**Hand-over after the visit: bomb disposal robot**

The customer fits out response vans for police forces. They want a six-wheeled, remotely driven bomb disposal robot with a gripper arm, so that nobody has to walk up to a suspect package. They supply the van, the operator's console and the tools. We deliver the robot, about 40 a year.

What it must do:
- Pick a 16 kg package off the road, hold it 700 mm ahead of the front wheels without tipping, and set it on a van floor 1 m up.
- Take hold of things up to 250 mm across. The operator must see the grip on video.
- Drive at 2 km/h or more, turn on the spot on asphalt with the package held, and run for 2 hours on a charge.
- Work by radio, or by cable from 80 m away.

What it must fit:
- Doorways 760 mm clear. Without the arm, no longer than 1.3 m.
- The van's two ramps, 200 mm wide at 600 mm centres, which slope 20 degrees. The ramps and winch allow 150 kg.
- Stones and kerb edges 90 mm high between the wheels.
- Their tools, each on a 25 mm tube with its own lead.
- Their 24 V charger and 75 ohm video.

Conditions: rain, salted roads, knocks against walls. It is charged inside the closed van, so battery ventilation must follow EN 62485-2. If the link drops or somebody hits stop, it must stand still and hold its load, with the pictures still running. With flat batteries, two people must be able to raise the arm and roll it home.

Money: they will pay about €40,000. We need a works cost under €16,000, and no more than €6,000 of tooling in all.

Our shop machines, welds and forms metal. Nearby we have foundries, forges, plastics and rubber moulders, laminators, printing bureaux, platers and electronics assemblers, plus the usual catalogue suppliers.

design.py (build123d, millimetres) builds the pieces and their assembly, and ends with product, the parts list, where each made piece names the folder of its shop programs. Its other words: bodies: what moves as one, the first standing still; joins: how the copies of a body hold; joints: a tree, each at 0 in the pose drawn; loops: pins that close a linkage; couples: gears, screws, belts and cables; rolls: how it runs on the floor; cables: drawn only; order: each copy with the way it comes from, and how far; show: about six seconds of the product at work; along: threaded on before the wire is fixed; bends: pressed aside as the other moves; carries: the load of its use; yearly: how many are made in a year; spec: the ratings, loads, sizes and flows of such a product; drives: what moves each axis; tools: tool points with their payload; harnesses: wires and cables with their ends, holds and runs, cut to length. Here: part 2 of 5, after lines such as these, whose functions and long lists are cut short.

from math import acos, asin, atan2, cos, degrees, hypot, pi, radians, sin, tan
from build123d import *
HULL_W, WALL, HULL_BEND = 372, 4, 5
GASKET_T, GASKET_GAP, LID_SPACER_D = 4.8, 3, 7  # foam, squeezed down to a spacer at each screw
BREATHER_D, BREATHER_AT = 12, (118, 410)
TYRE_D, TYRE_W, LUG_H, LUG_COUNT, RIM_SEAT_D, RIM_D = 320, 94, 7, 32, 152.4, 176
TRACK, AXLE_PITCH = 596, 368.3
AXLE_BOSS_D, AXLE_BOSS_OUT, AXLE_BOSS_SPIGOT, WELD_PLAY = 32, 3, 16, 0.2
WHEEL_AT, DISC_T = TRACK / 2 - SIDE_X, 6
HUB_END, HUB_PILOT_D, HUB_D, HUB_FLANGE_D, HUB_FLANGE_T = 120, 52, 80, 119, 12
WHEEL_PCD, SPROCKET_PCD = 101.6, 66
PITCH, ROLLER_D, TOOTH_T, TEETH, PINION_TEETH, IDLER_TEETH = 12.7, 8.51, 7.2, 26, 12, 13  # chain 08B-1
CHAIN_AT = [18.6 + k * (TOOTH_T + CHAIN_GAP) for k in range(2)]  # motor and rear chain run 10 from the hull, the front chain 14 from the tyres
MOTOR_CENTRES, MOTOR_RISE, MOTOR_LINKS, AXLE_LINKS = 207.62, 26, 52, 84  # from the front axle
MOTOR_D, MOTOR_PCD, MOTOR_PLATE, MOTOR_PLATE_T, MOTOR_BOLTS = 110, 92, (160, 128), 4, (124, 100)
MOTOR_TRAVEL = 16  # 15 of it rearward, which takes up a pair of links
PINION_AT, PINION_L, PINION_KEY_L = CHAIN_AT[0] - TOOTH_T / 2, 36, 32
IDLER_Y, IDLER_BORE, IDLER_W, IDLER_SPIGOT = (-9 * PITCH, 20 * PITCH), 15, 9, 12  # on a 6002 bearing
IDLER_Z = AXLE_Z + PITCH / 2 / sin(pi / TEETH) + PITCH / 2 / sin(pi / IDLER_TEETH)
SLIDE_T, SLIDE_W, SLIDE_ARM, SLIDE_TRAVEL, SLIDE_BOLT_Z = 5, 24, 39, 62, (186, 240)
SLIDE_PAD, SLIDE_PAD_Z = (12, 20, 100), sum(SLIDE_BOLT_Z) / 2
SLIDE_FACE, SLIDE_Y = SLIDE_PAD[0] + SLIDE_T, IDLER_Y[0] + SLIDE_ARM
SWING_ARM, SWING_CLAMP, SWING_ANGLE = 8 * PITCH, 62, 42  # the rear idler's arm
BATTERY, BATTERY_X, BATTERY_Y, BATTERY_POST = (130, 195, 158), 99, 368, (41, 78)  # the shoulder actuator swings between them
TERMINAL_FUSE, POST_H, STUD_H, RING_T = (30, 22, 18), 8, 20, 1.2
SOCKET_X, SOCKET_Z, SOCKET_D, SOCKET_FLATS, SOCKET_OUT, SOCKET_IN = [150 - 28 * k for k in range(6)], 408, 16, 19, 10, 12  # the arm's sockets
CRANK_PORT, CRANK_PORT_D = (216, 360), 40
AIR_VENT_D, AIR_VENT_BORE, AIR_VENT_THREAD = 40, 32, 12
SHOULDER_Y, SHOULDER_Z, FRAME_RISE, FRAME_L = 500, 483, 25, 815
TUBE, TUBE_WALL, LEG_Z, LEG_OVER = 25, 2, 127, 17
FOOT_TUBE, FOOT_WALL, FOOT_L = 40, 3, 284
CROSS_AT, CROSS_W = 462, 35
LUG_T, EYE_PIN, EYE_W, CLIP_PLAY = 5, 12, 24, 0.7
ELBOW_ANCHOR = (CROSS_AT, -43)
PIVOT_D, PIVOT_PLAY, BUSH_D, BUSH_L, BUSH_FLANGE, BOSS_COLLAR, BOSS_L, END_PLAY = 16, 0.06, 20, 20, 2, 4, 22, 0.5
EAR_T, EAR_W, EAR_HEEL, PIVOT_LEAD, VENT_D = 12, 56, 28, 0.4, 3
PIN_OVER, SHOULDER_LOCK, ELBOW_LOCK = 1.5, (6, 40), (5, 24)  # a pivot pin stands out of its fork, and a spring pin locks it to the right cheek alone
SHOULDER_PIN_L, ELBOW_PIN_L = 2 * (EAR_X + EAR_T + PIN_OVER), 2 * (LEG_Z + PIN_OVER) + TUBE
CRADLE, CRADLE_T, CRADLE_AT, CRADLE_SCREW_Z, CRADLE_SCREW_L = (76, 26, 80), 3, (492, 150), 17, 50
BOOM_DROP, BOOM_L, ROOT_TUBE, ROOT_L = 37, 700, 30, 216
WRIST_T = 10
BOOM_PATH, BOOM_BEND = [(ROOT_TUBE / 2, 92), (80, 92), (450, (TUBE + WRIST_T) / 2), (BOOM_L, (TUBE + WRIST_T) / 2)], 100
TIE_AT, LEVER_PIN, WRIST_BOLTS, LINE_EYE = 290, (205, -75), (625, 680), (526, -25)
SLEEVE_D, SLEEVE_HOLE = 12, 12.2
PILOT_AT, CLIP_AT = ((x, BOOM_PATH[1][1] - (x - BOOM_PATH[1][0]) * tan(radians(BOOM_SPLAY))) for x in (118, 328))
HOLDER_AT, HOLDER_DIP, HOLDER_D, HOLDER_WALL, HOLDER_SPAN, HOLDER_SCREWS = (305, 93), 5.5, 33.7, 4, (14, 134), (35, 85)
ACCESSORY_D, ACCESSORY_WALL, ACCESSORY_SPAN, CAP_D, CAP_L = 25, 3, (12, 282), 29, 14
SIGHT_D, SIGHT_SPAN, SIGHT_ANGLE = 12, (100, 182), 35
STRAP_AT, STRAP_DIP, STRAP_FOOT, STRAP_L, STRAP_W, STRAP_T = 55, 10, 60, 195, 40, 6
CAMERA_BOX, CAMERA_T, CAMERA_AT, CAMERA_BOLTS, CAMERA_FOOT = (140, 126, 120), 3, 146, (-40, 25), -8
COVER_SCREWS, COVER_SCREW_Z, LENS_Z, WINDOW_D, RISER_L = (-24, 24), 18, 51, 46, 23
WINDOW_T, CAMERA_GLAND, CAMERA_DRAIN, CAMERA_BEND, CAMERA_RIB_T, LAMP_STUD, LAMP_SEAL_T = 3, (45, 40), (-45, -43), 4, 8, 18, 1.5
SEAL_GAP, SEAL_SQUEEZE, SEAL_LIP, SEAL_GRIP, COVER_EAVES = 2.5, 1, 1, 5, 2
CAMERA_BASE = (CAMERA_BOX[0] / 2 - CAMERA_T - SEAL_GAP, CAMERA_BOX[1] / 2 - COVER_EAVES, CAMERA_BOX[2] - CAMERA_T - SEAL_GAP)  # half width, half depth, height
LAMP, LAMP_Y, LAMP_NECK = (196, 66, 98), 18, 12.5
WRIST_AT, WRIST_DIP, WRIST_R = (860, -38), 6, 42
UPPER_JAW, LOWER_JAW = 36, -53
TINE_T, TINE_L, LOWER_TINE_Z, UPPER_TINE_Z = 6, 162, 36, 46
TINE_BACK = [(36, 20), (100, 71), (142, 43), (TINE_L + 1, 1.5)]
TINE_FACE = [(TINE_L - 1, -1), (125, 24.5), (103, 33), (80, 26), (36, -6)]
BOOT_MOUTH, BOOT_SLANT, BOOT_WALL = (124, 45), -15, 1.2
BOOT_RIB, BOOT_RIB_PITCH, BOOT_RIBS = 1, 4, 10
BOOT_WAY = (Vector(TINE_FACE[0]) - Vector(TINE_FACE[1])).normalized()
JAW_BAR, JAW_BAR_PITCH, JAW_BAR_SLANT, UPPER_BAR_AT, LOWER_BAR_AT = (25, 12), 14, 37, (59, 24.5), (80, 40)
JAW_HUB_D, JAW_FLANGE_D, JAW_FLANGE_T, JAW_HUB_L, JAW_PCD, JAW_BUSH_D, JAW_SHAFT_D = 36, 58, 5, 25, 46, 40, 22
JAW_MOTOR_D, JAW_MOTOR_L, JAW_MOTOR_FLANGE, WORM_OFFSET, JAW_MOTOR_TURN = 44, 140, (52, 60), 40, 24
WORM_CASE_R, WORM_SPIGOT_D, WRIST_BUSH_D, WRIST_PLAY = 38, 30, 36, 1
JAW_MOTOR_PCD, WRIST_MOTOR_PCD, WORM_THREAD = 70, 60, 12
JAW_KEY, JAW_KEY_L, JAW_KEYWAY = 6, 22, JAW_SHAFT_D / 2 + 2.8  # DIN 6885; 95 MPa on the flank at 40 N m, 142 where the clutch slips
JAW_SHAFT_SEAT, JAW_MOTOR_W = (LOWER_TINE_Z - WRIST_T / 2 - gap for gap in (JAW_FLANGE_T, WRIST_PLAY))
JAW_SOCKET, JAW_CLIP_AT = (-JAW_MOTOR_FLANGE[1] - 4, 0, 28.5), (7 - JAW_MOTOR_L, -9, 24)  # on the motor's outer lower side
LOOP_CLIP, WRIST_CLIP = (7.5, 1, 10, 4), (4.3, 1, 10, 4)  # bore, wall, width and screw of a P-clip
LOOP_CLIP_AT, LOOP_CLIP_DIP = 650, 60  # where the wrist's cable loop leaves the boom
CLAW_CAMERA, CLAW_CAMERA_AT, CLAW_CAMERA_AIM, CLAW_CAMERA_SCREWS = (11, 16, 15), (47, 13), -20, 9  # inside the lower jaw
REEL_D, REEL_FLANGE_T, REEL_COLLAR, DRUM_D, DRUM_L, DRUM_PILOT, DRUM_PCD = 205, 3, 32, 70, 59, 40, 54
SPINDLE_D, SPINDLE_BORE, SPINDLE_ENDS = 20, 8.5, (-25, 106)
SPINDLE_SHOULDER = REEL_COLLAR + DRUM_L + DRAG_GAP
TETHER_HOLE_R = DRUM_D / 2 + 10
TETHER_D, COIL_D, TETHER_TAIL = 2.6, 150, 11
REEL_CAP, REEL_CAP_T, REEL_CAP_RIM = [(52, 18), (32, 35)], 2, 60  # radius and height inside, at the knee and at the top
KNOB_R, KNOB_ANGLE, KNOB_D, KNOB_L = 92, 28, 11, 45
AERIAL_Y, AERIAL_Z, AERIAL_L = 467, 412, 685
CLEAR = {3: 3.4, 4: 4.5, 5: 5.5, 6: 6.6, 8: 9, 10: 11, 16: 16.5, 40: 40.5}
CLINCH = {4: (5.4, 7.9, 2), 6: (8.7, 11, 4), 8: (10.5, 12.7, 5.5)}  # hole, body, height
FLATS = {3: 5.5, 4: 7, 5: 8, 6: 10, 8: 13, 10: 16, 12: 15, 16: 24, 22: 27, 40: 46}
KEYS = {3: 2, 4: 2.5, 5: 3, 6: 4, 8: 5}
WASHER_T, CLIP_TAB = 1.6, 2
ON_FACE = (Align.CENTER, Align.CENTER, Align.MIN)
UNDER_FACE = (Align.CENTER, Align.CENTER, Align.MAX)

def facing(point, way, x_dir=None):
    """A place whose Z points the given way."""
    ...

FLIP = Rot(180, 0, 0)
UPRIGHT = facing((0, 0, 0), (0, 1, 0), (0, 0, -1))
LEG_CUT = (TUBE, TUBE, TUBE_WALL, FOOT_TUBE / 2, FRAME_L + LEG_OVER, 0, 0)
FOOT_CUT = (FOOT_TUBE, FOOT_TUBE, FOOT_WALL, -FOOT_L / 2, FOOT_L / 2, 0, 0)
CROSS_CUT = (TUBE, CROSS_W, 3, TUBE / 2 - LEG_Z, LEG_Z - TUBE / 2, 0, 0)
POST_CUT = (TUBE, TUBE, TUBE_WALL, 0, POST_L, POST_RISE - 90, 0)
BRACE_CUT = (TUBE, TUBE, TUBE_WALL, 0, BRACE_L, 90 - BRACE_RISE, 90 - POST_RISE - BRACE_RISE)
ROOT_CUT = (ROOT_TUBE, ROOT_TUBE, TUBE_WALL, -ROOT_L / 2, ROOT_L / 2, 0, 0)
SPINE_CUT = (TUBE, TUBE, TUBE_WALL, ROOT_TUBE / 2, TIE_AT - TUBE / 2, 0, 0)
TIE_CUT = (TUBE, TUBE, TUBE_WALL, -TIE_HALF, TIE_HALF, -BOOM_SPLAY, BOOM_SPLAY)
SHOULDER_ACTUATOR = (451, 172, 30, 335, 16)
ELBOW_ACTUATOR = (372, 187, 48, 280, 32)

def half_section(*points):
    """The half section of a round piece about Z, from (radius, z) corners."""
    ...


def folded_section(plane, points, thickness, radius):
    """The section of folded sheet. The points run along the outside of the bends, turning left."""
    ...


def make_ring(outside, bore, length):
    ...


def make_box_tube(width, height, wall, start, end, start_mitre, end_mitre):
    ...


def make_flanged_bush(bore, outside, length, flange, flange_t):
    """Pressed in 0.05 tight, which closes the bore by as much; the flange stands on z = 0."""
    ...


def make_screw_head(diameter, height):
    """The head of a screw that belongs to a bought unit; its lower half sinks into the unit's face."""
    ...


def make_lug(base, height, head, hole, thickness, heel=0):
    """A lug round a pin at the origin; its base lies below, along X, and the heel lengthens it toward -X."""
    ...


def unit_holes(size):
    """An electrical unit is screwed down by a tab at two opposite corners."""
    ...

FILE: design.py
def make_motor_plate():
    with BuildPart() as plate:
        with BuildSketch(Plane.YZ):
            RectangleRounded(*MOTOR_PLATE, 10)
            Circle(40.2 / 2, mode=Mode.SUBTRACT)
            with PolarLocations(MOTOR_PCD / 2, 4, MOTOR_RISE):
                Circle(CLEAR[6] / 2, mode=Mode.SUBTRACT)
            with GridLocations(*MOTOR_BOLTS, 2, 2):
                SlotCenterToCenter(MOTOR_TRAVEL, CLEAR[6], mode=Mode.SUBTRACT)  # sets the chain's slack
        extrude(amount=MOTOR_PLATE_T)
    return plate.part


def make_slide_pad():
    with BuildPart() as pad:
        Box(*SLIDE_PAD)
        with Locations(*[facing((0, 0, z - SLIDE_PAD_Z), (1, 0, 0)) for z in SLIDE_BOLT_Z]):
            Hole(CLEAR[8] / 2)
    return pad.part


def make_idler_slide():
    """Clamped by two screws in its slot, above and below the front chain. Its travel takes up a pair of links, which can then come out."""
    low, high = SLIDE_BOLT_Z[0] - IDLER_Z, SLIDE_BOLT_Z[1] - IDLER_Z + SLIDE_TRAVEL
    edge = SLIDE_ARM - SLIDE_W / 2
    with BuildPart() as slide:
        with BuildSketch(Plane.YZ) as outline:
            Polygon((edge, 36), (-13, 12), (-13, -12), (edge, -36), align=None)
            with Locations((SLIDE_ARM, (low + high) / 2)):
                Rectangle(SLIDE_W, high - low + SLIDE_W)
                fillet(outline.vertices(), 5)
                SlotCenterToCenter(high - low, CLEAR[8], rotation=90, mode=Mode.SUBTRACT)
            Circle((IDLER_SPIGOT + WELD_PLAY) / 2, mode=Mode.SUBTRACT)
        extrude(amount=SLIDE_T / 2, both=True)
    return slide.part


def make_idler_arm():
    """Swings the rear idler down about one screw, and is clamped by a second in its slot; a socket reaches both between the tyres. Its swing takes up a pair of links."""
    slot = CenterArc((0, 0), SWING_CLAMP, 0, SWING_ANGLE)
    with BuildSketch() as outline:
        Polygon((0, 0), (SWING_ARM, 0), tuple(slot @ 1)[:2], align=None)
        offset(amount=SLIDE_W / 2)
        Circle(CLEAR[8] / 2, mode=Mode.SUBTRACT)
        SlotArc(slot, CLEAR[8], mode=Mode.SUBTRACT)
        with Locations((SWING_ARM, 0)):
            Circle((IDLER_SPIGOT + WELD_PLAY) / 2, mode=Mode.SUBTRACT)
    with BuildPart() as arm:
        extrude(Plane.YZ * outline.sketch, amount=SLIDE_T / 2, both=True)
    return arm.part


def make_idler_post(reach):
    spigot, seat, shoulder = IDLER_SPIGOT / 2, IDLER_BORE / 2, reach - IDLER_W / 2
    end = shoulder + IDLER_W - 0.5
    with BuildPart() as post:
        revolve(half_section((0, 1 - SLIDE_T), (spigot - 0.5, 1 - SLIDE_T), (spigot, 1.5 - SLIDE_T), (spigot, 0), (10, 0), (10, shoulder), (seat, shoulder),
                             (seat, end - 0.5), (seat - 0.5, end), (0, end)), Axis.Z)
        with Locations((0, 0, end)):
            Hole(8 / 2, 15)
    return post.part


def make_front_idler_post():
    return make_idler_post(CHAIN_AT[1] - SLIDE_FACE)


def make_rear_idler_post():
    return make_idler_post(CHAIN_AT[0] - SLIDE_T)


def pitch_radius(teeth):
    return PITCH / 2 / sin(pi / teeth)


def sprocket_outline(teeth):
    """A roller's seat lies on +Y."""
    r, seat = pitch_radius(teeth), 0.52 * ROLLER_D
    with BuildSketch() as outline:
        Circle(r + 2.7)
        with PolarLocations(r, teeth, 90):
            Circle(seat, mode=Mode.SUBTRACT)
            Polygon((-0.5 * seat, -0.866 * seat), (4, -7.4), (4, 7.4), (-0.5 * seat, 0.866 * seat), align=None, mode=Mode.SUBTRACT)
    return outline.sketch


def make_sprocket():
    with BuildPart() as sprocket:
        extrude(sprocket_outline(TEETH), amount=TOOTH_T / 2, both=True)
        Hole(HUB_PILOT_D / 2)
        with PolarLocations(SPROCKET_PCD / 2, 4):
            Hole(CLEAR[6] / 2)
    return sprocket.part


def make_pinion():
    with BuildPart() as pinion:
        extrude(sprocket_outline(PINION_TEETH), amount=TOOTH_T)
        Cylinder(33 / 2, PINION_L, align=ON_FACE)
        Hole(20 / 2)
        Box(6, 12.8, PINION_L, align=(Align.CENTER, Align.MIN, Align.MIN), mode=Mode.SUBTRACT)
    return pinion.part


def make_idler_sprocket():
    """With its bearing's outer ring, balls and seals."""
    with BuildPart() as idler:
        extrude(sprocket_outline(IDLER_TEETH), amount=TOOTH_T / 2, both=True)
        Cylinder(16, IDLER_W)
        with Locations(Pos(0, 0, IDLER_W / 2), FLIP * Pos(0, 0, IDLER_W / 2)):
            Hole(14, 0.5)
        Hole(10.3)
    return idler.part


def chain_pins(teeth, centres, links, lead):
    """The pins of a chain from an axle's sprocket at the origin to another on +X, clockwise from the start of the upper run."""
    big, small = pitch_radius(TEETH), pitch_radius(teeth)
    slant = degrees(asin((big - small) / centres))
    run, wrap = centres * cos(radians(slant)) / PITCH, teeth * (0.5 - slant / 180)
    pins = []
    for s in (k + lead for k in range(links)):
        if s < run:
            pins.append(Vector(s * PITCH, big).rotate(Axis.Z, -slant))
        elif s < run + wrap:
            pins.append(Vector(centres, 0) + Vector(0, small).rotate(Axis.Z, -slant - (s - run) * 360 / teeth))
        elif s < 2 * run + wrap:
            pins.append(Vector((2 * run + wrap - s) * PITCH, -big).rotate(Axis.Z, slant))
        else:
            pins.append(Vector(0, -big).rotate(Axis.Z, slant - (s - 2 * run - wrap) * 360 / TEETH))
    return pins


MOTOR_CHAIN_SLANT = degrees(asin((pitch_radius(TEETH) - pitch_radius(PINION_TEETH)) / MOTOR_CENTRES))
AXLE_CHAIN = chain_pins(TEETH, AXLE_PITCH, AXLE_LINKS, 0)
MOTOR_CHAIN = chain_pins(PINION_TEETH, MOTOR_CENTRES, MOTOR_LINKS, (MOTOR_RISE - MOTOR_CHAIN_SLANT) * TEETH / 360 % 1)


def make_chain(pins):
    """Rollers between two bands of waisted plates."""
    steps = [(b - a).normalized() for a, b in zip(pins, pins[1:] + pins[:1])]
    out = [(a + b).normalized().rotate(Axis.Z, 90) for a, b in zip(steps[-1:] + steps, steps)]
    with BuildPart() as chain:
        with BuildSketch(Plane.XY.offset(3.9), Plane.XY.offset(-7.3)):
            for side, mode in ((1, Mode.ADD), (-1, Mode.SUBTRACT)):
                waists = [p + s * PITCH / 2 + s.rotate(Axis.Z, 90) * side * 4.4 for p, s in zip(pins, steps)]
                with BuildLine():
                    for k, pin in enumerate(pins):
                        ThreePointArc(waists[k - 1], pin + out[k] * side * 5.9, waists[k])
                make_face(mode=mode)
        extrude(amount=3.4)
        with BuildSketch():
            with Locations(*pins):
                Circle(ROLLER_D / 2)
        extrude(amount=8.5, both=True)
    return chain.part


def make_tyre():
    """4.10/3.50-6, with five staggered rows of lugs."""
    top, half, crown = TYRE_D / 2, TYRE_W / 2, 52
    shoulder = Vector(top - crown, 0) + Vector(crown - LUG_H, 0).rotate(Axis.Z, 54)
    with BuildPart() as lugs:
        for across, wide, stagger in ((0, 12, 0), (-20, 12, 0.5), (20, 12, 0.5), (-40, 14, 0), (40, 14, 0)):
            with Locations(Rot(0, 0, stagger * 360 / LUG_COUNT) * Pos(top - crown, 0) * Rot(0, across, 0) * Pos(crown - 5, 0)):
                Box(10.4, 18, wide)
        Cylinder(top, TYRE_W, rotation=(0, 0, 180), mode=Mode.INTERSECT)
    with BuildPart() as tyre:
        with BuildSketch(Plane.XZ):
            with BuildLine():
                ThreePointArc((shoulder.X, -shoulder.Y), (top - LUG_H, 0), shoulder)
                for k in (-1, 1):
                    ThreePointArc((shoulder.X, k * shoulder.Y), (114, k * half), (RIM_D / 2, k * 34))
                Polyline((RIM_D / 2, 34), (RIM_SEAT_D / 2, 34), (RIM_SEAT_D / 2, -34), (RIM_D / 2, -34))
            make_face()
            with Locations((114, 0)):
                Ellipse(32, half - 7, mode=Mode.SUBTRACT)
        revolve(axis=Axis.Z)
        with PolarLocations(0, LUG_COUNT):
            add(lugs.solids())
    return tyre.part


def make_rim():
    """Two pressed halves, back to back."""
    seat, lip = RIM_SEAT_D / 2, RIM_D / 2
    half = [(HUB_PILOT_D / 2 + 0.1, DISC_T / 2), (64, DISC_T / 2), (68, 8), (70, 22), (seat - 2, 26), (seat - 2, 34), (seat, 36), (lip - 4, 36), (lip - 2, 40), (lip, 40), (lip - 2, 34), (seat, 34)]
    with BuildPart() as rim:
        revolve(half_section(*half, *[(r, -z) for r, z in reversed(half)]), Axis.Z)
        with Locations(Pos(70, 0, 12) * Rot(0, -35, 0)):
            Cylinder(4, 26, align=ON_FACE)  # valve
        with PolarLocations(WHEEL_PCD / 2, 4, 45):
            Hole(CLEAR[8] / 2)
    return rim.part


def make_drive_motor():
    """Gearbox, motor and brake in line behind the mounting face."""
    with BuildPart() as motor:
        revolve(half_section((0, -180), (38, -180), (38, -150), (50, -150), (50, -55), (MOTOR_D / 2, -55), (MOTOR_D / 2, 0), (20, 0), (20, 3), (12.55, 3), (12.55, -30),
                             (16, -30), (16, -40), (0, -40)), Axis.Z)
        with PolarLocations(MOTOR_PCD / 2, 4):
            Hole(6 / 2, 15)
        with Locations((0, 0, -174)):
            Box(MOTOR_D / 2, 14, 4, align=(Align.MIN, Align.CENTER, Align.CENTER))  # frees the brake for towing
    return motor.part


def make_output_shaft(diameter, journal, inside, seat, length, key, key_length, screw):
    """A gear motor's keyed shaft, tapped at its end, with the collar that keeps it in the gearbox."""
    r, end = diameter / 2 - 0.01, seat + length - 0.5
    with BuildPart() as shaft:
        revolve(half_section((0, -inside - 9.9), (journal / 2 + 3, -inside - 9.9), (journal / 2 + 3, -inside - 0.1), (journal / 2, -inside - 0.1), (journal / 2, seat),
                             (r, seat), (r, end - 0.5), (r - 0.5, end), (0, end)), Axis.Z)
        with BuildSketch(Plane.XZ.offset(0.6 * key - diameter / 2)):
            with Locations((0, (seat + end) / 2)):
                SlotOverall(key_length, key, rotation=90)
        extrude(amount=-key, mode=Mode.SUBTRACT)
        with Locations((0, 0, end)):
            Hole(screw / 2, 16)
    return shaft.part


def make_key(size, length):
    with BuildPart() as key:
        with BuildSketch(Plane.XZ):
            SlotOverall(length, size, rotation=90)
        extrude(amount=-size)
    return key.part


# ---------------------------------------------------------------- white frame

def make_frame_leg():
    with BuildPart() as leg:
        add(make_box_tube(*LEG_CUT))
        with Locations((FRAME_L, 0)):
            Hole(PIVOT_D / 2)
            with Locations(UPRIGHT):
                Hole(ELBOW_LOCK[0] / 2)
    return leg.part


def make_frame_foot():
    return make_box_tube(*FOOT_CUT)


def make_cross_tube():
    return make_vented_tube(CROSS_CUT, (70, 0))


def make_king_post():
    return make_box_tube(*POST_CUT)


def make_king_brace():
    return make_vented_tube(BRACE_CUT, (60, 0))


def make_vented_tube(cut, vent):
    """A tube that is welded shut at both ends has a vent in one wall."""
    with BuildPart() as tube:
        add(make_box_tube(*cut))
        with Locations((*vent, cut[1] / 2)):
            Hole(VENT_D / 2, cut[2])
    return tube.part


def make_pivot_boss(tube, wall):
    spigot = tube / 2 - wall - 0.15
    with BuildPart() as boss:
        revolve(half_section((BUSH_D / 2, -BOSS_L), (spigot - 0.5, -BOSS_L), (spigot, 0.5 - BOSS_L), (spigot, 0), (tube / 2 - 0.5, 0), (tube / 2 - 0.5, BOSS_COLLAR),
                             (BUSH_D / 2, BOSS_COLLAR)), Axis.Z)
    return boss.part


def make_shoulder_boss():
    return make_pivot_boss(FOOT_TUBE, FOOT_WALL)


def make_elbow_boss():
    return make_pivot_boss(ROOT_TUBE, TUBE_WALL)


def make_pivot_bush():
    return make_flanged_bush(PIVOT_D + 0.05, BUSH_D, BUSH_L, 27, BUSH_FLANGE)


def make_pivot_pin(length, cheek, lock):
    with BuildPart() as pin:
        Cylinder((PIVOT_D - PIVOT_PLAY) / 2, length, align=ON_FACE)
        chamfer(pin.edges().filter_by(GeomType.CIRCLE), PIVOT_LEAD)
        with Locations(FLIP):
            Hole(8 / 2, 18)
        with Locations(Pos(0, 0, length - PIN_OVER - cheek / 2) * UPRIGHT):
            Hole(lock / 2)
    return pin.part


def make_shoulder_pin():
    return make_pivot_pin(SHOULDER_PIN_L, EAR_T, SHOULDER_LOCK[0])


def make_elbow_pin():
    return make_pivot_pin(ELBOW_PIN_L, TUBE, ELBOW_LOCK[0])


def make_eye_pin():
    """Grooved for an E-clip DIN 6799, size 9."""
    r, grip = EYE_PIN / 2 - 0.03, TUBE + 2 * LUG_T + CLIP_PLAY
    with BuildPart() as pin:
        revolve(half_section((0, -3), (8.5, -3), (8.5, 0), (r, 0), (r, grip), (4.5, grip), (4.5, grip + 1.15), (r, grip + 1.15), (r, grip + 4), (r - 0.6, grip + 5), (0, grip + 5)), Axis.Z)
    return pin.part


def make_apex_plate():
    with BuildPart() as plate:
        with BuildSketch() as outline:
            Polygon((-35, 46), (-35, 7), (5, -33), (36, -33), (48, 46), align=None)
            fillet(outline.vertices(), 5)
        extrude(amount=LUG_T)
        Hole(EYE_PIN / 2)
    return plate.part


def make_elbow_lug():
    return make_lug(CROSS_W - 5, -ELBOW_ANCHOR[1] - TUBE / 2, 14.5, EYE_PIN, LUG_T)


def make_tool_cradle():
    """The channel under the right leg, in which tools are bolted or clamped."""
    length, depth, width = CRADLE
    with BuildPart() as cradle:
        extrude(folded_section(Plane.YZ, [(-length / 2, depth), (-length / 2, 0), (length / 2, 0), (length / 2, depth)], CRADLE_T, 3), amount=width / 2, both=True)
        with Locations((-20, 0)), GridLocations(0, 30, 1, 2):
            Hole(CLEAR[6] / 2)
        with Locations(CRADLE_SCREW):
            Hole(CLINCH[6][0] / 2, CRADLE_T)
    return cradle.part


def make_actuator_case(closed, stroke, tube, length, rod):
    """Rear eye, gear housing and cover tube along X; the nut runs in the tube's bore."""
    with BuildPart() as case:
        with BuildSketch():
            Polygon((25, 0), (25, 27), (78 if tube < 40 else 104, 27), (84 if tube < 40 else 110, tube / 2), (length - 14, tube / 2), (length - 14, tube / 2 + 1), (length, tube / 2 + 1),
                    (length, 0), align=None)
        revolve(axis=Axis.X)
        with BuildSketch():
            SlotCenterPoint((10, 0), (0, 0), 26)
        extrude(amount=EYE_W / 2, both=True)
        Hole(EYE_PIN / 2 + 0.02)
    return case.part


def actuator_bore(closed, stroke, tube, length, rod):
    with BuildSketch() as bore:
        Polygon((length - 40 - stroke, 0), (length - 40 - stroke, rod / 2 + 3), (length - 20, rod / 2 + 3), (length - 20, rod / 2 + 0.05), (length, rod / 2 + 0.05), (length, 0), align=None)
    return bore.sketch


def make_shoulder_actuator():
    with BuildPart() as actuator:
        add(make_actuator_case(*SHOULDER_ACTUATOR))
        with Locations((52, -31, -25)):
            Cylinder(28, 130, align=ON_FACE)  # motor
        with BuildSketch(actuator.faces().sort_by(Axis.Z)[-1]):
            RegularPolygon(6 / 2, 6, major_radius=False)  # hand crank, on the motor's side of the no-back brake
        extrude(amount=-8, mode=Mode.SUBTRACT)
        revolve(actuator_bore(*SHOULDER_ACTUATOR), Axis.X, mode=Mode.SUBTRACT)
    return actuator.part


def make_elbow_actuator():
    with BuildPart() as actuator:
        add(make_actuator_case(*ELBOW_ACTUATOR))
        with Locations(Pos(72, 0) * UPRIGHT):
            Cylinder(22, 40, align=ON_FACE)
            with Locations((0, 0, 36)):
                Cylinder(29, 156, align=ON_FACE)  # motor
        fillet(actuator.edges().sort_by(Axis.Y)[-1], 5)
        with Locations(Pos(72, 0) * UPRIGHT), Locations((0, 0, 50), (0, 0, 176)):
            add(make_ring(60, 57, 1), mode=Mode.SUBTRACT)  # seams of the motor's end caps
        with Locations((34, 0)):
            Box(18, 56, 62)  # gear cover
        with Locations(facing((43, 0, 0), (1, 0, 0))), GridLocations(45, 51, 2, 2):
            add(make_screw_head(7, 3))
        with Locations(facing((ELBOW_ACTUATOR[3], 0, 0), (1, 0, 0))):
            add(make_ring(ELBOW_ACTUATOR[4] + 10, ELBOW_ACTUATOR[4] + 0.1, 4))  # rod wiper
        revolve(actuator_bore(*ELBOW_ACTUATOR), Axis.X, mode=Mode.SUBTRACT)
    return actuator.part


def make_actuator_rod(closed, stroke, tube, length, rod):
    back = length - 40 - stroke - closed
    with BuildPart() as ram:
        with BuildSketch():
            Polygon((back, 0), (back, rod / 2 + 2.95), (back + 20, rod / 2 + 2.95), (back + 20, rod / 2), (-36, rod / 2), (-30, 8), (-30, 0), align=None)
        revolve(axis=Axis.X)
        with BuildSketch():
            SlotCenterPoint((-12, 0), (0, 0), 24)
        extrude(amount=EYE_W / 2, both=True)
        Hole(EYE_PIN / 2 + 0.02)
    return ram.part


def make_tube_plug():
    with BuildPart() as plug:
        with BuildSketch():
            RectangleRounded(TUBE, TUBE, TUBE_WALL)
        extrude(amount=3)
        Box(TUBE - 2 * TUBE_WALL, TUBE - 2 * TUBE_WALL, 8, align=UNDER_FACE)
        Box(TUBE - 8, TUBE - 8, 10, align=UNDER_FACE, mode=Mode.SUBTRACT)
    return plug.part


# ---------------------------------------------------------------- boom

def make_boom_tube():
    """Turned over, the same tube makes the other side of the Y."""
    with BuildPart() as tube:
        with BuildLine(Plane.XZ) as line:
            FilletPolyline(*BOOM_PATH, radius=BOOM_BEND)
        with BuildSketch(Plane.YZ.offset(BOOM_PATH[0][0])):
            with Locations((0, BOOM_PATH[0][1])):
                RectangleRounded(TUBE, TUBE, TUBE_WALL)
                Rectangle(TUBE - 2 * TUBE_WALL, TUBE - 2 * TUBE_WALL, mode=Mode.SUBTRACT)
        sweep(path=line.wire())
        with Locations(*[(x, 0) for x in WRIST_BOLTS]):
            Hole(SLEEVE_HOLE / 2)
        with Locations(Pos(PILOT_AT[0], 0, PILOT_AT[1]) * UPRIGHT):
            Hole(CLEAR[6] / 2)
        with Locations((LOOP_CLIP_AT, 0, WRIST_T / 2 + TUBE)):
            Hole(LOOP_CLIP[3] / 2, TUBE_WALL)
    return tube.part


def make_crush_sleeve():
    """Welded through the boom's tube, and dressed flush."""
    return make_ring(SLEEVE_D, CLEAR[8], TUBE)


def make_boom_root():
    return make_box_tube(*ROOT_CUT)


def make_boom_spine():
    return make_vented_tube(SPINE_CUT, (70, 0))


def make_boom_tie():
    return make_vented_tube(TIE_CUT, (0, 0))


def make_boom_lever():
    with BuildPart() as lever:
        with BuildSketch() as outline:
            Polygon((-62, 79), (-62, 60), (-14, -17), (14, -17), (30, 42), (64, 58), (64, 79), align=None)
            fillet(outline.vertices(), 6)
        extrude(amount=LUG_T)
        Hole(EYE_PIN / 2)
    return lever.part


def make_holder_bracket():
    """Welded between the boom's tubes, which it spaces; it carries the accessory holder."""
    back, front = (tuple((Pos(*HOLDER_AT) * Rot(0, 0, -HOLDER_DIP) * Pos(x, -HOLDER_D / 2)).position)[:2] for x in (34, 124))
    with BuildPart() as bracket:
        with BuildSketch() as outline:
            Polygon((455, -18), (468, -18), (468, -32), (480, -32), (480, -18), (545, -18), (545, 20), (426, 46), front, back, (316, 40), (380, 18), (455, 18), align=None)
            fillet(outline.vertices().filter_by(lambda v: v.Y < 50), 4)
            with Locations(LINE_EYE):  # eye for a hook and line
                SlotOverall(34, 24, rotation=90)
                SlotOverall(21, 11, rotation=90, mode=Mode.SUBTRACT)
        extrude(amount=WRIST_T / 2, both=True)
    return bracket.part


def make_accessory_holder():
    with BuildPart() as holder:
        add(make_ring(HOLDER_D, HOLDER_D - 2 * HOLDER_WALL, HOLDER_SPAN[1] - HOLDER_SPAN[0]))
        with Locations(*[facing((0, HOLDER_D / 2, x - HOLDER_SPAN[0]), (0, 1, 0)) for x in HOLDER_SCREWS]):
            Hole(4 / 2, 2 * HOLDER_WALL)
    return holder.part


def make_accessory_tube():
    return make_ring(ACCESSORY_D, ACCESSORY_D - 2 * ACCESSORY_WALL, ACCESSORY_SPAN[1] - ACCESSORY_SPAN[0])


def make_accessory_cap():
    spigot = ACCESSORY_D / 2 - ACCESSORY_WALL - 0.1
    with BuildPart() as cap:
        revolve(half_section((0, -12), (spigot - 0.5, -12), (spigot, -11.5), (spigot, 0), (CAP_D / 2, 0), (CAP_D / 2, CAP_L - 3), (CAP_D / 2 - 3, CAP_L), (0, CAP_L)), Axis.Z)
    return cap.part


def make_sight_tube():
    return make_ring(SIGHT_D, SIGHT_D - 4, SIGHT_SPAN[1] - SIGHT_SPAN[0])


def make_camera_strap():
    foot = (-STRAP_FOOT * cos(radians(STRAP_DIP)), STRAP_FOOT * sin(radians(STRAP_DIP)))
    with BuildPart() as strap:
        extrude(folded_section(Plane.YZ, [foot, (0, 0), (STRAP_L, 0)], STRAP_T, 8), amount=STRAP_W / 2, both=True)
        with Locations(*[(0, CAMERA_AT + y) for y in (*CAMERA_BOLTS, CAMERA_FOOT)]):
            Hole(7 / 2)
    return strap.part


def make_camera_fold(out, skin, corner):
    """The box's floor, front and back, grown by so much at the edges and on both faces."""
    half, deep, high = CAMERA_BASE[0] + out, CAMERA_BASE[1] + skin, CAMERA_BASE[2] + out
    with BuildPart() as fold:
        extrude(folded_section(Plane.YZ, [(-deep, high), (-deep, -skin), (deep, -skin), (deep, high)], CAMERA_T + 2 * skin, CAMERA_BEND - skin), amount=half, both=True)
        fillet(fold.edges().filter_by(Axis.Y).group_by(Axis.Z)[-1], corner)
    return fold.part


def make_camera_base():
    with BuildPart() as base:
        add(make_camera_fold(0, 0, CAMERA_BEND - SEAL_GAP))
        with Locations(*[(0, y) for y in CAMERA_BOLTS]):
            Hole(CLINCH[6][0] / 2)
        with Locations((0, CAMERA_FOOT)):
            Hole(7 / 2)  # for the camera's 1/4-20 foot
        with Locations(facing((0, -CAMERA_BASE[1], LENS_Z), (0, -1, 0))):
            Hole(WINDOW_D / 2, CAMERA_T)
        with Locations(CAMERA_GLAND):
            Hole(12.4 / 2)
        with Locations(CAMERA_DRAIN):
            Hole(BREATHER_D / 2)  # M12 x 1.5
    return base.part


def make_camera_seal():
    """One closed loop on the box's edges; the cover squeezes its sponge bead from 3.5 to 2.5."""
    with BuildPart() as seal:
        add(make_camera_fold(SEAL_GAP + SEAL_SQUEEZE, SEAL_LIP, CAMERA_BEND + SEAL_SQUEEZE))
        add(make_camera_fold(-SEAL_GRIP, 2 * SEAL_LIP, 1), mode=Mode.SUBTRACT)
        add(make_camera_fold(0, 0, CAMERA_BEND - SEAL_GAP), mode=Mode.SUBTRACT)
    return seal.part


def make_camera_rib():
    """Stands on the box's floor on two feet; the cover is screwed to its ends, which set the seal's squeeze."""
    half, low, high = CAMERA_BOX[0] / 2 - CAMERA_T, COVER_SCREW_Z - 6, COVER_SCREW_Z + 6
    side = [(half, high), (half, low), (half - 14, low), (half - 14, CAMERA_T), (half - 34, CAMERA_T), (half - 34, low)]
    with BuildPart() as rib:
        with BuildSketch(Plane.XZ):
            Polygon(*[(-x, z) for x, z in side], *reversed(side), align=None)
        extrude(amount=CAMERA_RIB_T / 2, both=True)
        with Locations(*[facing((k * half, 0, COVER_SCREW_Z), (k, 0, 0)) for k in (-1, 1)]):
            Hole(4 / 2, 11)
    return rib.part


def make_camera_cover():
    half, high = CAMERA_BOX[0] / 2, CAMERA_BOX[2]
    with BuildPart() as cover:
        extrude(folded_section(Plane.XZ, [(half, -COVER_EAVES), (half, high), (-half, high), (-half, -COVER_EAVES)], CAMERA_T, CAMERA_BEND), amount=CAMERA_BOX[1] / 2, both=True)
        with Locations((0, LAMP_Y)):
            Hole(CLEAR[10] / 2)
        with Locations(*[facing((0, y, COVER_SCREW_Z), (1, 0, 0)) for y in COVER_SCREWS]):
            Hole(CLEAR[4] / 2)
    return cover.part


def make_camera_window():
    with BuildPart() as window:
        with BuildSketch():
            RectangleRounded(WINDOW_D + 24, WINDOW_D + 24, 5)
        extrude(amount=WINDOW_T)
    return window.part


def make_camera_riser():
    return make_ring(16, 8, RISER_L)


def make_camera():
    with BuildPart() as camera:
        Box(50, 44, 50, align=ON_FACE)
        fillet(camera.edges().filter_by(Axis.Y), 4)
        with Locations(facing((0, -22, 25), (0, -1, 0))):
            Cylinder(17, 24, align=ON_FACE)
        Hole(6.35 / 2, 8)  # 1/4-20
    return camera.part


def make_floodlamp():
    width, depth, height = LAMP
    middle = Plane((0, -depth / 2, LAMP_NECK + height / 2), x_dir=(1, 0, 0), z_dir=(0, 1, 0))
    with BuildPart() as lamp:
        for back, shrink, corner in ((20, 0, 16), (44, 8, 20), (depth, 30, 22)):
            with BuildSketch(middle.offset(back)):
                RectangleRounded(width - 4 - 2 * shrink, height - 4 - shrink, corner)
        loft()
        with BuildSketch(middle):
            RectangleRounded(width, height, 16)
        extrude(amount=20)
        with BuildSketch(middle):
            RectangleRounded(width - 10, height - 10, 12)
        extrude(amount=6, mode=Mode.SUBTRACT)
        with Locations(facing((0, 10 - depth / 2, LAMP_NECK), (0, 0, -1))), GridLocations(110, 0, 2, 1):
            add(make_screw_head(8, 4))  # bezel screws
        Cylinder(15, LAMP_NECK + 14, align=ON_FACE)
        Cylinder(10 / 2, LAMP_STUD, align=UNDER_FACE)
    return lamp.part


def make_floodlamp_lens():
    with BuildPart() as lens:
        with BuildSketch():
            RectangleRounded(LAMP[0] - 10, LAMP[2] - 10, 12)
        extrude(amount=7)
        with Locations((0, 0, 12)), GridLocations(9, 0, 19, 1):
            Cylinder(6, LAMP[2] - 26, rotation=(90, 0, 0), mode=Mode.SUBTRACT)  # flutes
        with BuildSketch():
            with Locations((0, 12)):
                SlotOverall(42, 24)  # plain spot before the bulb's shield
        extrude(amount=7.5)
    return lens.part


def make_pilot_lamp():
    with BuildPart() as lamp:
        revolve(half_section((0, 0), (14, 0), (14, 14), (13, 14), (12, 56), (0, 56)), Axis.Z)
        fillet(lamp.edges().filter_by(GeomType.CIRCLE).sort_by(Axis.Z)[-1], 7)
        Hole(6 / 2, 12)
    return lamp.part


# ---------------------------------------------------------------- claw

def make_wrist_plate():
    tail, top = WRIST_BOLTS[0] - 15 - WRIST_AT[0], TUBE / 2 - WRIST_AT[1]
    neck = BOOM_L - WRIST_AT[0]
    with BuildPart() as plate:
        with BuildSketch():
            Circle(WRIST_R)
            Polygon((tail, top), (tail, top - TUBE), (neck, top - TUBE), (-14, -36), (4, 40), (neck, top), align=None)
            with Locations(*[(x - WRIST_AT[0], -WRIST_AT[1]) for x in WRIST_BOLTS]):
                Circle(CLEAR[8] / 2, mode=Mode.SUBTRACT)
            Circle(WRIST_BUSH_D / 2, mode=Mode.SUBTRACT)
        extrude(amount=WRIST_T)
        with Locations(Rot(0, 0, -WRIST_DIP) * FLIP), PolarLocations(WRIST_MOTOR_PCD / 2, 4):
            CounterSinkHole(CLEAR[5] / 2, 11.2 / 2, counter_sink_angle=90)
    return plate.part


def make_wrist_bush():
    """Pressed in 0.05 tight. It pilots the wrist motor, and the jaw motor's spigot turns in it."""
    bore, seat = WORM_SPIGOT_D / 2 + 0.025, WRIST_BUSH_D / 2 + 0.025
    with BuildPart() as bush:
        revolve(half_section((bore + 0.4, 0), (seat - 0.3, 0), (seat, 0.8), (seat, WRIST_T), (bore + 0.4, WRIST_T), (bore, WRIST_T - 0.4), (bore, 0.4)), Axis.Z)
    return bush.part


WORM = Rot(0, 0, JAW_MOTOR_TURN) * Pos(0, WORM_OFFSET)
WORM_SIDE = [Rot(0, 0, k * JAW_MOTOR_TURN) * Pos(0, k * WORM_OFFSET, JAW_MOTOR_D / 2 + 2) * Rot(-45 * k, 0, 0) for k in (1, -1)]  # Z points to socket and clip; left and right hand
CLIP_BOSSES = [side * Pos(JAW_CLIP_AT[0], 0) * Rot(0, 0, turn) * Pos(0, *JAW_CLIP_AT[1:]) for side, turn in zip(WORM_SIDE, (0, 180))]
CLAW_CAMERA_SEAT = Pos(*CLAW_CAMERA_AT) * Rot(0, 0, CLAW_CAMERA_AIM)
CLAW_CAMERA_HOLES = [Pos(0, k * CLAW_CAMERA_SCREWS / 2) for k in (-1, 1)]


def make_worm_motor():
    """Its back, with the spigot, is z = 0."""
    (flange, can), depth, spigot = JAW_MOTOR_FLANGE, JAW_SHAFT_SEAT - 1, WORM_SPIGOT_D / 2 - 0.04
    with BuildPart() as motor:
        revolve(half_section((0, -WRIST_T / 2), (spigot - 0.5, -WRIST_T / 2), (spigot, 0.5 - WRIST_T / 2), (spigot, 0), (WORM_CASE_R, 0), (WORM_CASE_R, depth), (0, depth)), Axis.Z)
        with Locations(WORM * Pos(-flange, 0)):
            Box(flange + 16, 24, depth, align=(Align.MIN, Align.CENTER, Align.MIN))
        fillet(motor.edges().filter_by(Axis.Z).sort_by(Axis.Y)[-1], 11)
        with Locations(WORM * facing((-flange, 0, JAW_MOTOR_D / 2 + 2), (-1, 0, 0))):
            Box(JAW_MOTOR_D + 2, JAW_MOTOR_D + 2, can - flange, align=ON_FACE)
            Cylinder(JAW_MOTOR_D / 2, JAW_MOTOR_L - flange, align=ON_FACE)
            fillet(motor.edges().filter_by(GeomType.CIRCLE).sort_by(Axis.X)[0], 4)
            with Locations((0, 0, 74)):
                add(make_ring(JAW_MOTOR_D + 2, JAW_MOTOR_D - 1, 1), mode=Mode.SUBTRACT)  # seam of the end cap
        with Locations(*[WORM * facing((-flange, y, JAW_MOTOR_D - 3), (1, 0, 0)) for y in (-17, 0, 17)]):
            add(make_screw_head(8, 4))  # flange screws
        with Locations(*[WORM * Pos(-106, 0, JAW_MOTOR_D / 2 + 2) * Rot(turn, 0, 0) * Pos(0, 0, JAW_MOTOR_D / 2) for turn in (25, -25)]):
            add(make_screw_head(5, 1.5))  # pole screws
        with Locations(WORM_SIDE[0] * facing(JAW_SOCKET, (1, 0, 0))):
            Cylinder(5, 11, align=ON_FACE)  # M8 socket
        with Locations(CLIP_BOSSES[0]):
            Cylinder(5, 10, align=UNDER_FACE)  # boss for the lead's clip
            Hole(LOOP_CLIP[3] / 2, 8)
        revolve(half_section((0, 4), (16, 4), (16, 14), (12.55, 14), (12.55, JAW_SHAFT_SEAT), (0, JAW_SHAFT_SEAT)), Axis.Z, mode=Mode.SUBTRACT)
    return motor.part


def make_jaw_motor():
    """Four bosses round its shaft are screwed to the lower jaw."""
    with BuildPart() as motor:
        add(make_worm_motor())
        with PolarLocations(JAW_MOTOR_PCD / 2, 4):
            Cylinder(6, JAW_MOTOR_W, align=ON_FACE)
            with Locations((0, 0, JAW_MOTOR_W)):
                Hole(5 / 2, WORM_THREAD)
    return motor.part


def make_wrist_motor():
    """The other hand; its back is screwed to the wrist plate."""
    with BuildPart() as motor:
        add(make_worm_motor())
        mirror(about=Plane.XZ, mode=Mode.REPLACE)
        with Locations(FLIP), PolarLocations(WRIST_MOTOR_PCD / 2, 4):
            Hole(5 / 2, WORM_THREAD)
    return motor.part


def make_worm_shaft():
    return make_output_shaft(JAW_SHAFT_D, 25, JAW_SHAFT_SEAT - 14, 0, JAW_HUB_L, JAW_KEY, JAW_KEY_L, 6)


def make_claw_camera():
    """Rides on the lower jaw and looks along X, between the two jaw bars, at the points."""
    depth, _, height = CLAW_CAMERA
    with BuildPart() as camera:
        Box(*CLAW_CAMERA, align=ON_FACE)
        with Locations(facing((depth / 2, 0, height - 7), (1, 0, 0))):
            Cone(6, 4, 2, align=ON_FACE)
        with Locations(*CLAW_CAMERA_HOLES):
            Hole(3 / 2, 5)
    return camera.part

def tine_outline():
    with BuildSketch() as outline:
        with BuildLine():
            Polyline(*TINE_FACE[3:], *TINE_BACK[:2])
            ThreePointArc(*TINE_BACK[1:])
            Polyline(TINE_BACK[-1], *TINE_FACE[:2])
            ThreePointArc(*TINE_FACE[1:4])
        make_face()
        fillet(outline.vertices().sort_by(Axis.Y)[-1], 5)
        Circle(WRIST_R)
    return outline.sketch


def bar_screws(at):
    return [Pos(*at) * Rot(0, 0, JAW_BAR_SLANT) * Pos(k * JAW_BAR_PITCH / 2, 0) for k in (-1, 1)]


def make_tine(bar_at, driven):
    """A driven tine is screwed to its hub, and its outer face is z = 0; an idler carries a bush, and its outer face is the upper one."""
    with BuildPart() as tine:
        extrude(tine_outline(), amount=TINE_T)
        Hole((JAW_HUB_D if driven else JAW_BUSH_D) / 2)
        if driven:
            with PolarLocations(JAW_PCD / 2, 4, 45):
                Hole(4 / 2)
        with Locations(*[place * (FLIP if driven else Pos(0, 0, TINE_T)) for place in bar_screws(bar_at)]):
            CounterSinkHole(CLEAR[5] / 2, 11.2 / 2, counter_sink_angle=90)
    return tine.part


def make_upper_drive_tine():
    return make_tine(UPPER_BAR_AT, driven=True)


def make_upper_idler_tine():
    return make_tine(UPPER_BAR_AT, driven=False)


def make_lower_drive_tine():
    return make_tine(LOWER_BAR_AT, driven=True)


def make_lower_idler_tine():
    """Carries the jaw motor and the claw camera."""
    with BuildPart() as tine:
        add(make_tine(LOWER_BAR_AT, driven=False))
        with PolarLocations(JAW_MOTOR_PCD / 2, 4, LOWER_JAW):
            Hole(CLEAR[5] / 2)
        with Locations(CLAW_CAMERA_SEAT), Locations(*CLAW_CAMERA_HOLES):
            Hole(CLEAR[3] / 2)
    return tine.part


def make_jaw_bar(half):
    with BuildPart() as bar:
        Box(*JAW_BAR, 2 * half)
        with Locations((0, 0, half), (0, 0, -half)), GridLocations(JAW_BAR_PITCH, 0, 2, 1):
            Hole(5 / 2, 13)
    return bar.part


def make_upper_jaw_bar():
    return make_jaw_bar(UPPER_TINE_Z)


def make_lower_jaw_bar():
    return make_jaw_bar(LOWER_TINE_Z)


def make_jaw_hub():
    r, bore = JAW_HUB_D / 2 - 0.03, JAW_SHAFT_D / 2
    with BuildPart() as hub:
        revolve(half_section((bore, 0), (JAW_FLANGE_D / 2, 0), (JAW_FLANGE_D / 2, JAW_FLANGE_T), (r, JAW_FLANGE_T), (r, JAW_HUB_L - 0.6), (r - 0.6, JAW_HUB_L), (bore, JAW_HUB_L)), Axis.Z)
        Box(JAW_KEYWAY, JAW_KEY, JAW_HUB_L, align=(Align.MIN, Align.CENTER, Align.MIN), mode=Mode.SUBTRACT)
        with Locations(FLIP), PolarLocations(JAW_PCD / 2, 4, 45):
            CounterSinkHole(CLEAR[4] / 2, 9 / 2, counter_sink_angle=90)
    return hub.part


def make_jaw_bush():
    """It steadies a jaw on the other jaw's hub, with play for two motors that stand 0.2 out of line."""
    return make_flanged_bush(JAW_HUB_D + 0.4, JAW_BUSH_D, TINE_T, JAW_BUSH_D + 8, UPPER_TINE_Z - LOWER_TINE_Z - TINE_T - 1)


def make_tine_point(grow):
    with BuildPart() as point:
        with BuildSketch(Plane.XY.offset(-grow)):
            add(tine_outline())
            if grow:
                offset(amount=grow)
            with Locations(Pos(*BOOT_MOUTH) * Rot(0, 0, BOOT_SLANT)):
                Rectangle(TINE_L, TINE_L, align=(Align.MIN, Align.CENTER), mode=Mode.INTERSECT)
        extrude(amount=TINE_T + 2 * grow)
    return point.part


def make_tip_boot():
    across = BOOT_WAY.rotate(Axis.Z, -90) * BOOT_WALL
    with BuildPart() as boot:
        add(make_tine_point(BOOT_WALL))
        with Locations(*[Vector(*TINE_FACE[0], -BOOT_WALL) + across - BOOT_WAY * (k + 0.5) * BOOT_RIB_PITCH for k in range(BOOT_RIBS)]):
            Cylinder(BOOT_RIB, TINE_T + 2 * BOOT_WALL, align=ON_FACE)
        add(make_tine_point(0), mode=Mode.SUBTRACT)
    return boot.part


# ---------------------------------------------------------------- reel and aerial

def make_reel_spindle():
    inner, outer = SPINDLE_ENDS
    bore, r = SPINDLE_BORE / 2, SPINDLE_D / 2 - 0.07
    with BuildPart() as spindle:
        revolve(half_section((bore, inner), (6.5, inner), (8, inner + 1.5), (8, 0), (14.5, 0), (14.5, REEL_COLLAR), (r, REEL_COLLAR), (r, SPINDLE_SHOULDER - 0.3),
                             (r - 0.3, SPINDLE_SHOULDER), (8, SPINDLE_SHOULDER), (8, outer - 1.5), (6.5, outer), (bore, outer)), Axis.Z)
    return spindle.part


def make_reel_drum():
    step, pilot, r = REEL_FLANGE_T + 1, DRUM_PILOT / 2 - 0.15, SPINDLE_D / 2
    with BuildPart() as drum:
        revolve(half_section((r, 0), (pilot, 0), (pilot, step), (DRUM_D / 2, step), (DRUM_D / 2, DRUM_L - step), (pilot, DRUM_L - step), (pilot, DRUM_L), (r, DRUM_L)), Axis.Z)
        with PolarLocations(DRUM_PCD / 2, 3):
            Hole(CLEAR[5] / 2)
    return drum.part


def make_reel_flange():
    with BuildPart() as flange:
        with BuildSketch():
            Circle(REEL_D / 2)
            Circle(DRUM_PILOT / 2, mode=Mode.SUBTRACT)
            with PolarLocations(DRUM_PCD / 2, 3):
                Circle(CLEAR[5] / 2, mode=Mode.SUBTRACT)
            with Locations((KNOB_R, 0)):
                Circle(CLEAR[4] / 2, mode=Mode.SUBTRACT)
            with Locations((-TETHER_HOLE_R, 0)):
                Circle(4, mode=Mode.SUBTRACT)  # the tether's inner end
        extrude(amount=REEL_FLANGE_T)
    return flange.part


def make_reel_cap():
    """Turns with the reel, and shuts in the slip ring and the tether's joints; z = 0 is the flange's face."""
    (r, knee), (top_r, top) = REEL_CAP
    t = REEL_CAP_T
    with BuildPart() as cap:
        revolve(half_section((r, GASKET_GAP), (REEL_CAP_RIM, GASKET_GAP), (REEL_CAP_RIM, GASKET_GAP + t), (r + t, GASKET_GAP + t), (r + t, knee + t / 2), (top_r + t / 2, top + t),
                             (0, top + t), (0, top), (top_r, top), (r, knee)), Axis.Z)
        with PolarLocations(DRUM_PCD / 2, 3):
            Hole(CLEAR[5] / 2)
    return cap.part


def make_cap_gasket():
    return make_ring(2 * REEL_CAP_RIM, 2 * REEL_CAP[0][0], GASKET_T)


def make_reel_knob():
    with BuildPart() as knob:
        Cylinder(KNOB_D / 2, KNOB_L, align=ON_FACE)
        chamfer(knob.edges().sort_by(Axis.Z)[-1], 1.5)
        Hole(4 / 2, 11)
    return knob.part


def make_tether():
    """The coil, and its inner end, which a strain relief bush grips in the outer flange."""
    width = DRUM_L - 2 - 2 * REEL_FLANGE_T
    with BuildPart() as tether:
        add(make_ring(COIL_D, DRUM_D, width))
        with Locations((-TETHER_HOLE_R, 0, width)):
            Cylinder(TETHER_D / 2, TETHER_TAIL, align=ON_FACE)
    return tether.part


def make_aerial():
    """Side mount, barrel spring and whip, with the eye at its top; the mounting face is x = 0."""
    out = 17
    with BuildPart() as aerial:
        whip = revolve(half_section((0, -12), (11, -12), (11, 52), (14, 52), (14, 62), (11, 62), (11, 78), (16, 100), (16, 130), (10, 156), (10, 176), (4, 180), (3, AERIAL_L), (0, AERIAL_L)),
                       Axis.Z, mode=Mode.PRIVATE)
        with Locations((out, 0, 0)):
            add(whip)
            with Locations((0, 0, AERIAL_L)):
                Sphere(10)
                with Locations(Rot(0, 122, 0)):
                    Cylinder(3, 40, align=ON_FACE)
                    with Locations((0, 0, 50)):
                        Torus(11, 2, rotation=(90, 0, 0))
        with Locations(facing((0, 0, 0), (1, 0, 0))):
            Cylinder(20, 4, align=ON_FACE)
            Cylinder(9, out, align=ON_FACE)
            Cylinder(16 / 2, 15, align=UNDER_FACE)
    return aerial.part


# ---------------------------------------------------------------- bought electrical units

def make_battery():
    with BuildPart() as battery:
        Box(*BATTERY, align=ON_FACE)
        fillet(battery.edges().filter_by(Axis.Z), 6)
        with Locations((BATTERY_POST[0], 0, BATTERY[2])), GridLocations(0, 2 * BATTERY_POST[1], 1, 2):
            Cylinder(8, POST_H, align=ON_FACE)
            Cylinder(3, STUD_H, align=ON_FACE)
    return battery.part


def make_terminal_fuse():
    """A bar for the battery's stud, with a cube fuse on a stud of its own."""
    pitch, width, height = TERMINAL_FUSE
    with BuildPart() as fuse:
        with Locations((-pitch / 2, 0)):
            Box(pitch + width, width, 3, align=ON_FACE)
        with Locations((-pitch, 0)):
            Box(width, width, height, align=ON_FACE)
            Cylinder(3, height + STUD_H - POST_H, align=ON_FACE)
        Hole(CLEAR[6] / 2)
    return fuse.part


def make_unit(size, studs, hole=CLEAR[4]):
    with BuildPart() as unit:
        Box(*size, align=ON_FACE)
        fillet(unit.edges().filter_by(Axis.Z), 3)
        with Locations(*unit_holes(size)):
            Box(14, 16, 6, align=ON_FACE)
            Hole(hole / 2)
        for x, y, d in studs.values():
            with Locations((x, y, size[2])):
                Cylinder(d + 1, POST_H, align=ON_FACE)
                Cylinder(d / 2, STUD_H, align=ON_FACE)
    return unit.part


def make_panel_device(*head):
    """A 22 mm panel device: its head stands on z = 0, its threaded barrel goes through the panel."""
    with BuildPart() as device:
        revolve(half_section((0, -36), (10, -36), (10, -16), (11, -16), (11, 0), (14.5, 0), *head), Axis.Z)
    return device.part


def make_key_switch():
    with BuildPart() as switch:
        add(make_panel_device((14.5, 8), (10, 12), (0, 12)))
        with Locations((0, 0, 21)):
            Cylinder(11, 2.5, rotation=(0, 90, 0))
    return switch.part


def make_gland(thread, bore):
    with BuildPart() as gland:
        with BuildSketch():
            RegularPolygon(thread / 2 + 2, 6, major_radius=False)
        extrude(amount=4)
        Cylinder(thread / 2 + 1.5, thread + 4, align=ON_FACE)
        fillet(gland.edges().sort_by(Axis.Z)[-1], 3)
        Cylinder(thread / 2, 8, align=UNDER_FACE)
        Hole(bore / 2)
    return gland.part


def make_breather():
    with BuildPart() as breather:
        with BuildSketch():
            RegularPolygon(FLATS[BREATHER_D] / 2, 6, major_radius=False)
        extrude(amount=3)
        Cylinder(6.5, 6, align=ON_FACE)
        fillet(breather.edges().sort_by(Axis.Z)[-1], 2)
        Cylinder(BREATHER_D / 2, WALL, align=UNDER_FACE)
        Hole(4 / 2)
        Cylinder(3, 3, align=ON_FACE)
    return breather.part


def make_arm_socket():
    """An M12 socket to IEC 61076-2, put through the wall from inside, where its flange seals; the wall's outer face is z = 0."""
    with BuildPart() as socket:
        with BuildSketch(Plane.XY.offset(-WALL)):
            RegularPolygon(SOCKET_FLATS / 2, 6, major_radius=False)
        extrude(amount=WALL - SOCKET_IN)
        Cylinder(SOCKET_D / 2, 12)
        Cylinder(7, SOCKET_OUT, align=ON_FACE)
    return socket.part


def make_port_plug(wall):
    r = CRANK_PORT_D / 2
    with BuildPart() as plug:
        revolve(half_section((0, 0), (r - 1.5, 0), (r - 1.5, -wall - 5), (r - 0.6, -wall - 5), (r + 0.5, -wall - 0.5), (r, -wall), (r, 0), (r + 3, 0), (r + 2, 2), (0, 2)), Axis.Z)
    return plug.part


def make_air_vent():
    """Air passes under the hood's skirt and through four windows of 7 cm2 together, which rain doesn't reach."""
    r, bore = AIR_VENT_D / 2, AIR_VENT_BORE / 2
    with BuildPart() as vent:
        revolve(half_section((bore, -AIR_VENT_THREAD), (r, -AIR_VENT_THREAD), (r, 0), (bore + 2, 0), (bore + 2, 26), (27, 26), (27, 11), (29, 11), (29, 26), (26, 29), (0, 29), (0, 26), (bore, 26)), Axis.Z)
        with BuildSketch():
            RegularPolygon(FLATS[AIR_VENT_D] / 2, 6, major_radius=False)
            Circle(bore, mode=Mode.SUBTRACT)
        extrude(amount=5)
        with Locations((0, 0, 15)), PolarLocations(bore, 4):
            Box(8, 16, 11, align=ON_FACE, mode=Mode.SUBTRACT)
    return vent.part


def make_socket_cap():
    """Stretched over the charging socket's cup."""
    with BuildPart() as cap:
        revolve(half_section((10.1, -9), (12.5, -9), (12.5, 0), (14, 0), (14, 2.5), (0, 2.5), (0, 0), (10.1, 0)), Axis.Z)
    return cap.part


def make_lead_clip():
    """Takes the lead of the tool in the accessory holder."""
    with BuildPart() as clip:
        Box(22, 25, 14, align=ON_FACE)
        fillet(clip.edges().filter_by(Axis.Y).group_by(Axis.Z)[-1], 3)
        with Locations(facing((0, 0, 7), (0, 1, 0))):
            Hole(8 / 2)
        with Locations((0, 0, 7)):
            Box(3, 25, 7, align=ON_FACE, mode=Mode.SUBTRACT)
    return clip.part


def clip_eye(bore, wall, width, screw):
    return 0, bore / 2 + wall + screw + 0.5, bore / 2 + wall


def make_p_clip(bore, wall, width, screw):
    """Its screw is at the origin, and the cables run along X."""
    _, reach, r = clip_eye(bore, wall, width, screw)
    with BuildPart() as clip:
        with BuildSketch(Plane.YZ):
            with Locations((reach, 0)):
                Rectangle(reach + width / 2, CLIP_TAB, align=(Align.MAX, Align.MIN))
            with Locations((reach, r)):
                Circle(r)
                Circle(bore / 2, mode=Mode.SUBTRACT)
        extrude(amount=width / 2, both=True)
        Hole(CLEAR[screw] / 2)
    return clip.part


def make_tie_mount():
    with BuildPart() as mount:
        Box(19, 19, 1.5, align=ON_FACE)
        Box(5, 10, 5, align=ON_FACE)
        with Locations((0, 0, 1.5)):
            Box(5, 5.5, 2, align=ON_FACE, mode=Mode.SUBTRACT)
    return mount.part


# ---------------------------------------------------------------- standard parts

def make_socket_screw(d, length, head, top, key):
    with BuildPart() as screw:
        revolve(half_section((0, -length), (0.4 * d, -length), (d / 2, 0.1 * d - length), *head, (0, top)), Axis.Z)
        with BuildSketch(Plane.XY.offset(top)):
            RegularPolygon(key / 2, 6, major_radius=False)
        extrude(amount=-0.4 * d, mode=Mode.SUBTRACT)
    return screw.part


def make_cap_screw(d, length):
    r = {5: 4.25, 6: 5, 6.35: 4.75, 8: 6.5}[d]
    return make_socket_screw(d, length, [(d / 2, 0), (r, 0), (r, 0.9 * d), (r - 0.1 * d, d)], d, {5: 4, 6: 5, 6.35: 4.76, 8: 6}[d])


def make_button_screw(d, length):
    r, h = {3: 2.85, 4: 3.8, 5: 4.75, 6: 5.25, 8: 7}[d], 0.55 * d
    return make_socket_screw(d, length, [(d / 2, 0), (r, 0), (r, 0.15 * h), (0.9 * r, 0.45 * h), (0.48 * r, h)], h, KEYS[d])


def make_countersunk_screw(d, length):
    return make_socket_screw(d, length, [(d / 2, -0.62 * d), (1.12 * d, 0)], 0, KEYS[d])


def make_set_screw(d, length):
    return make_socket_screw(d, length, [(d / 2, 0)], 0, d / 2)
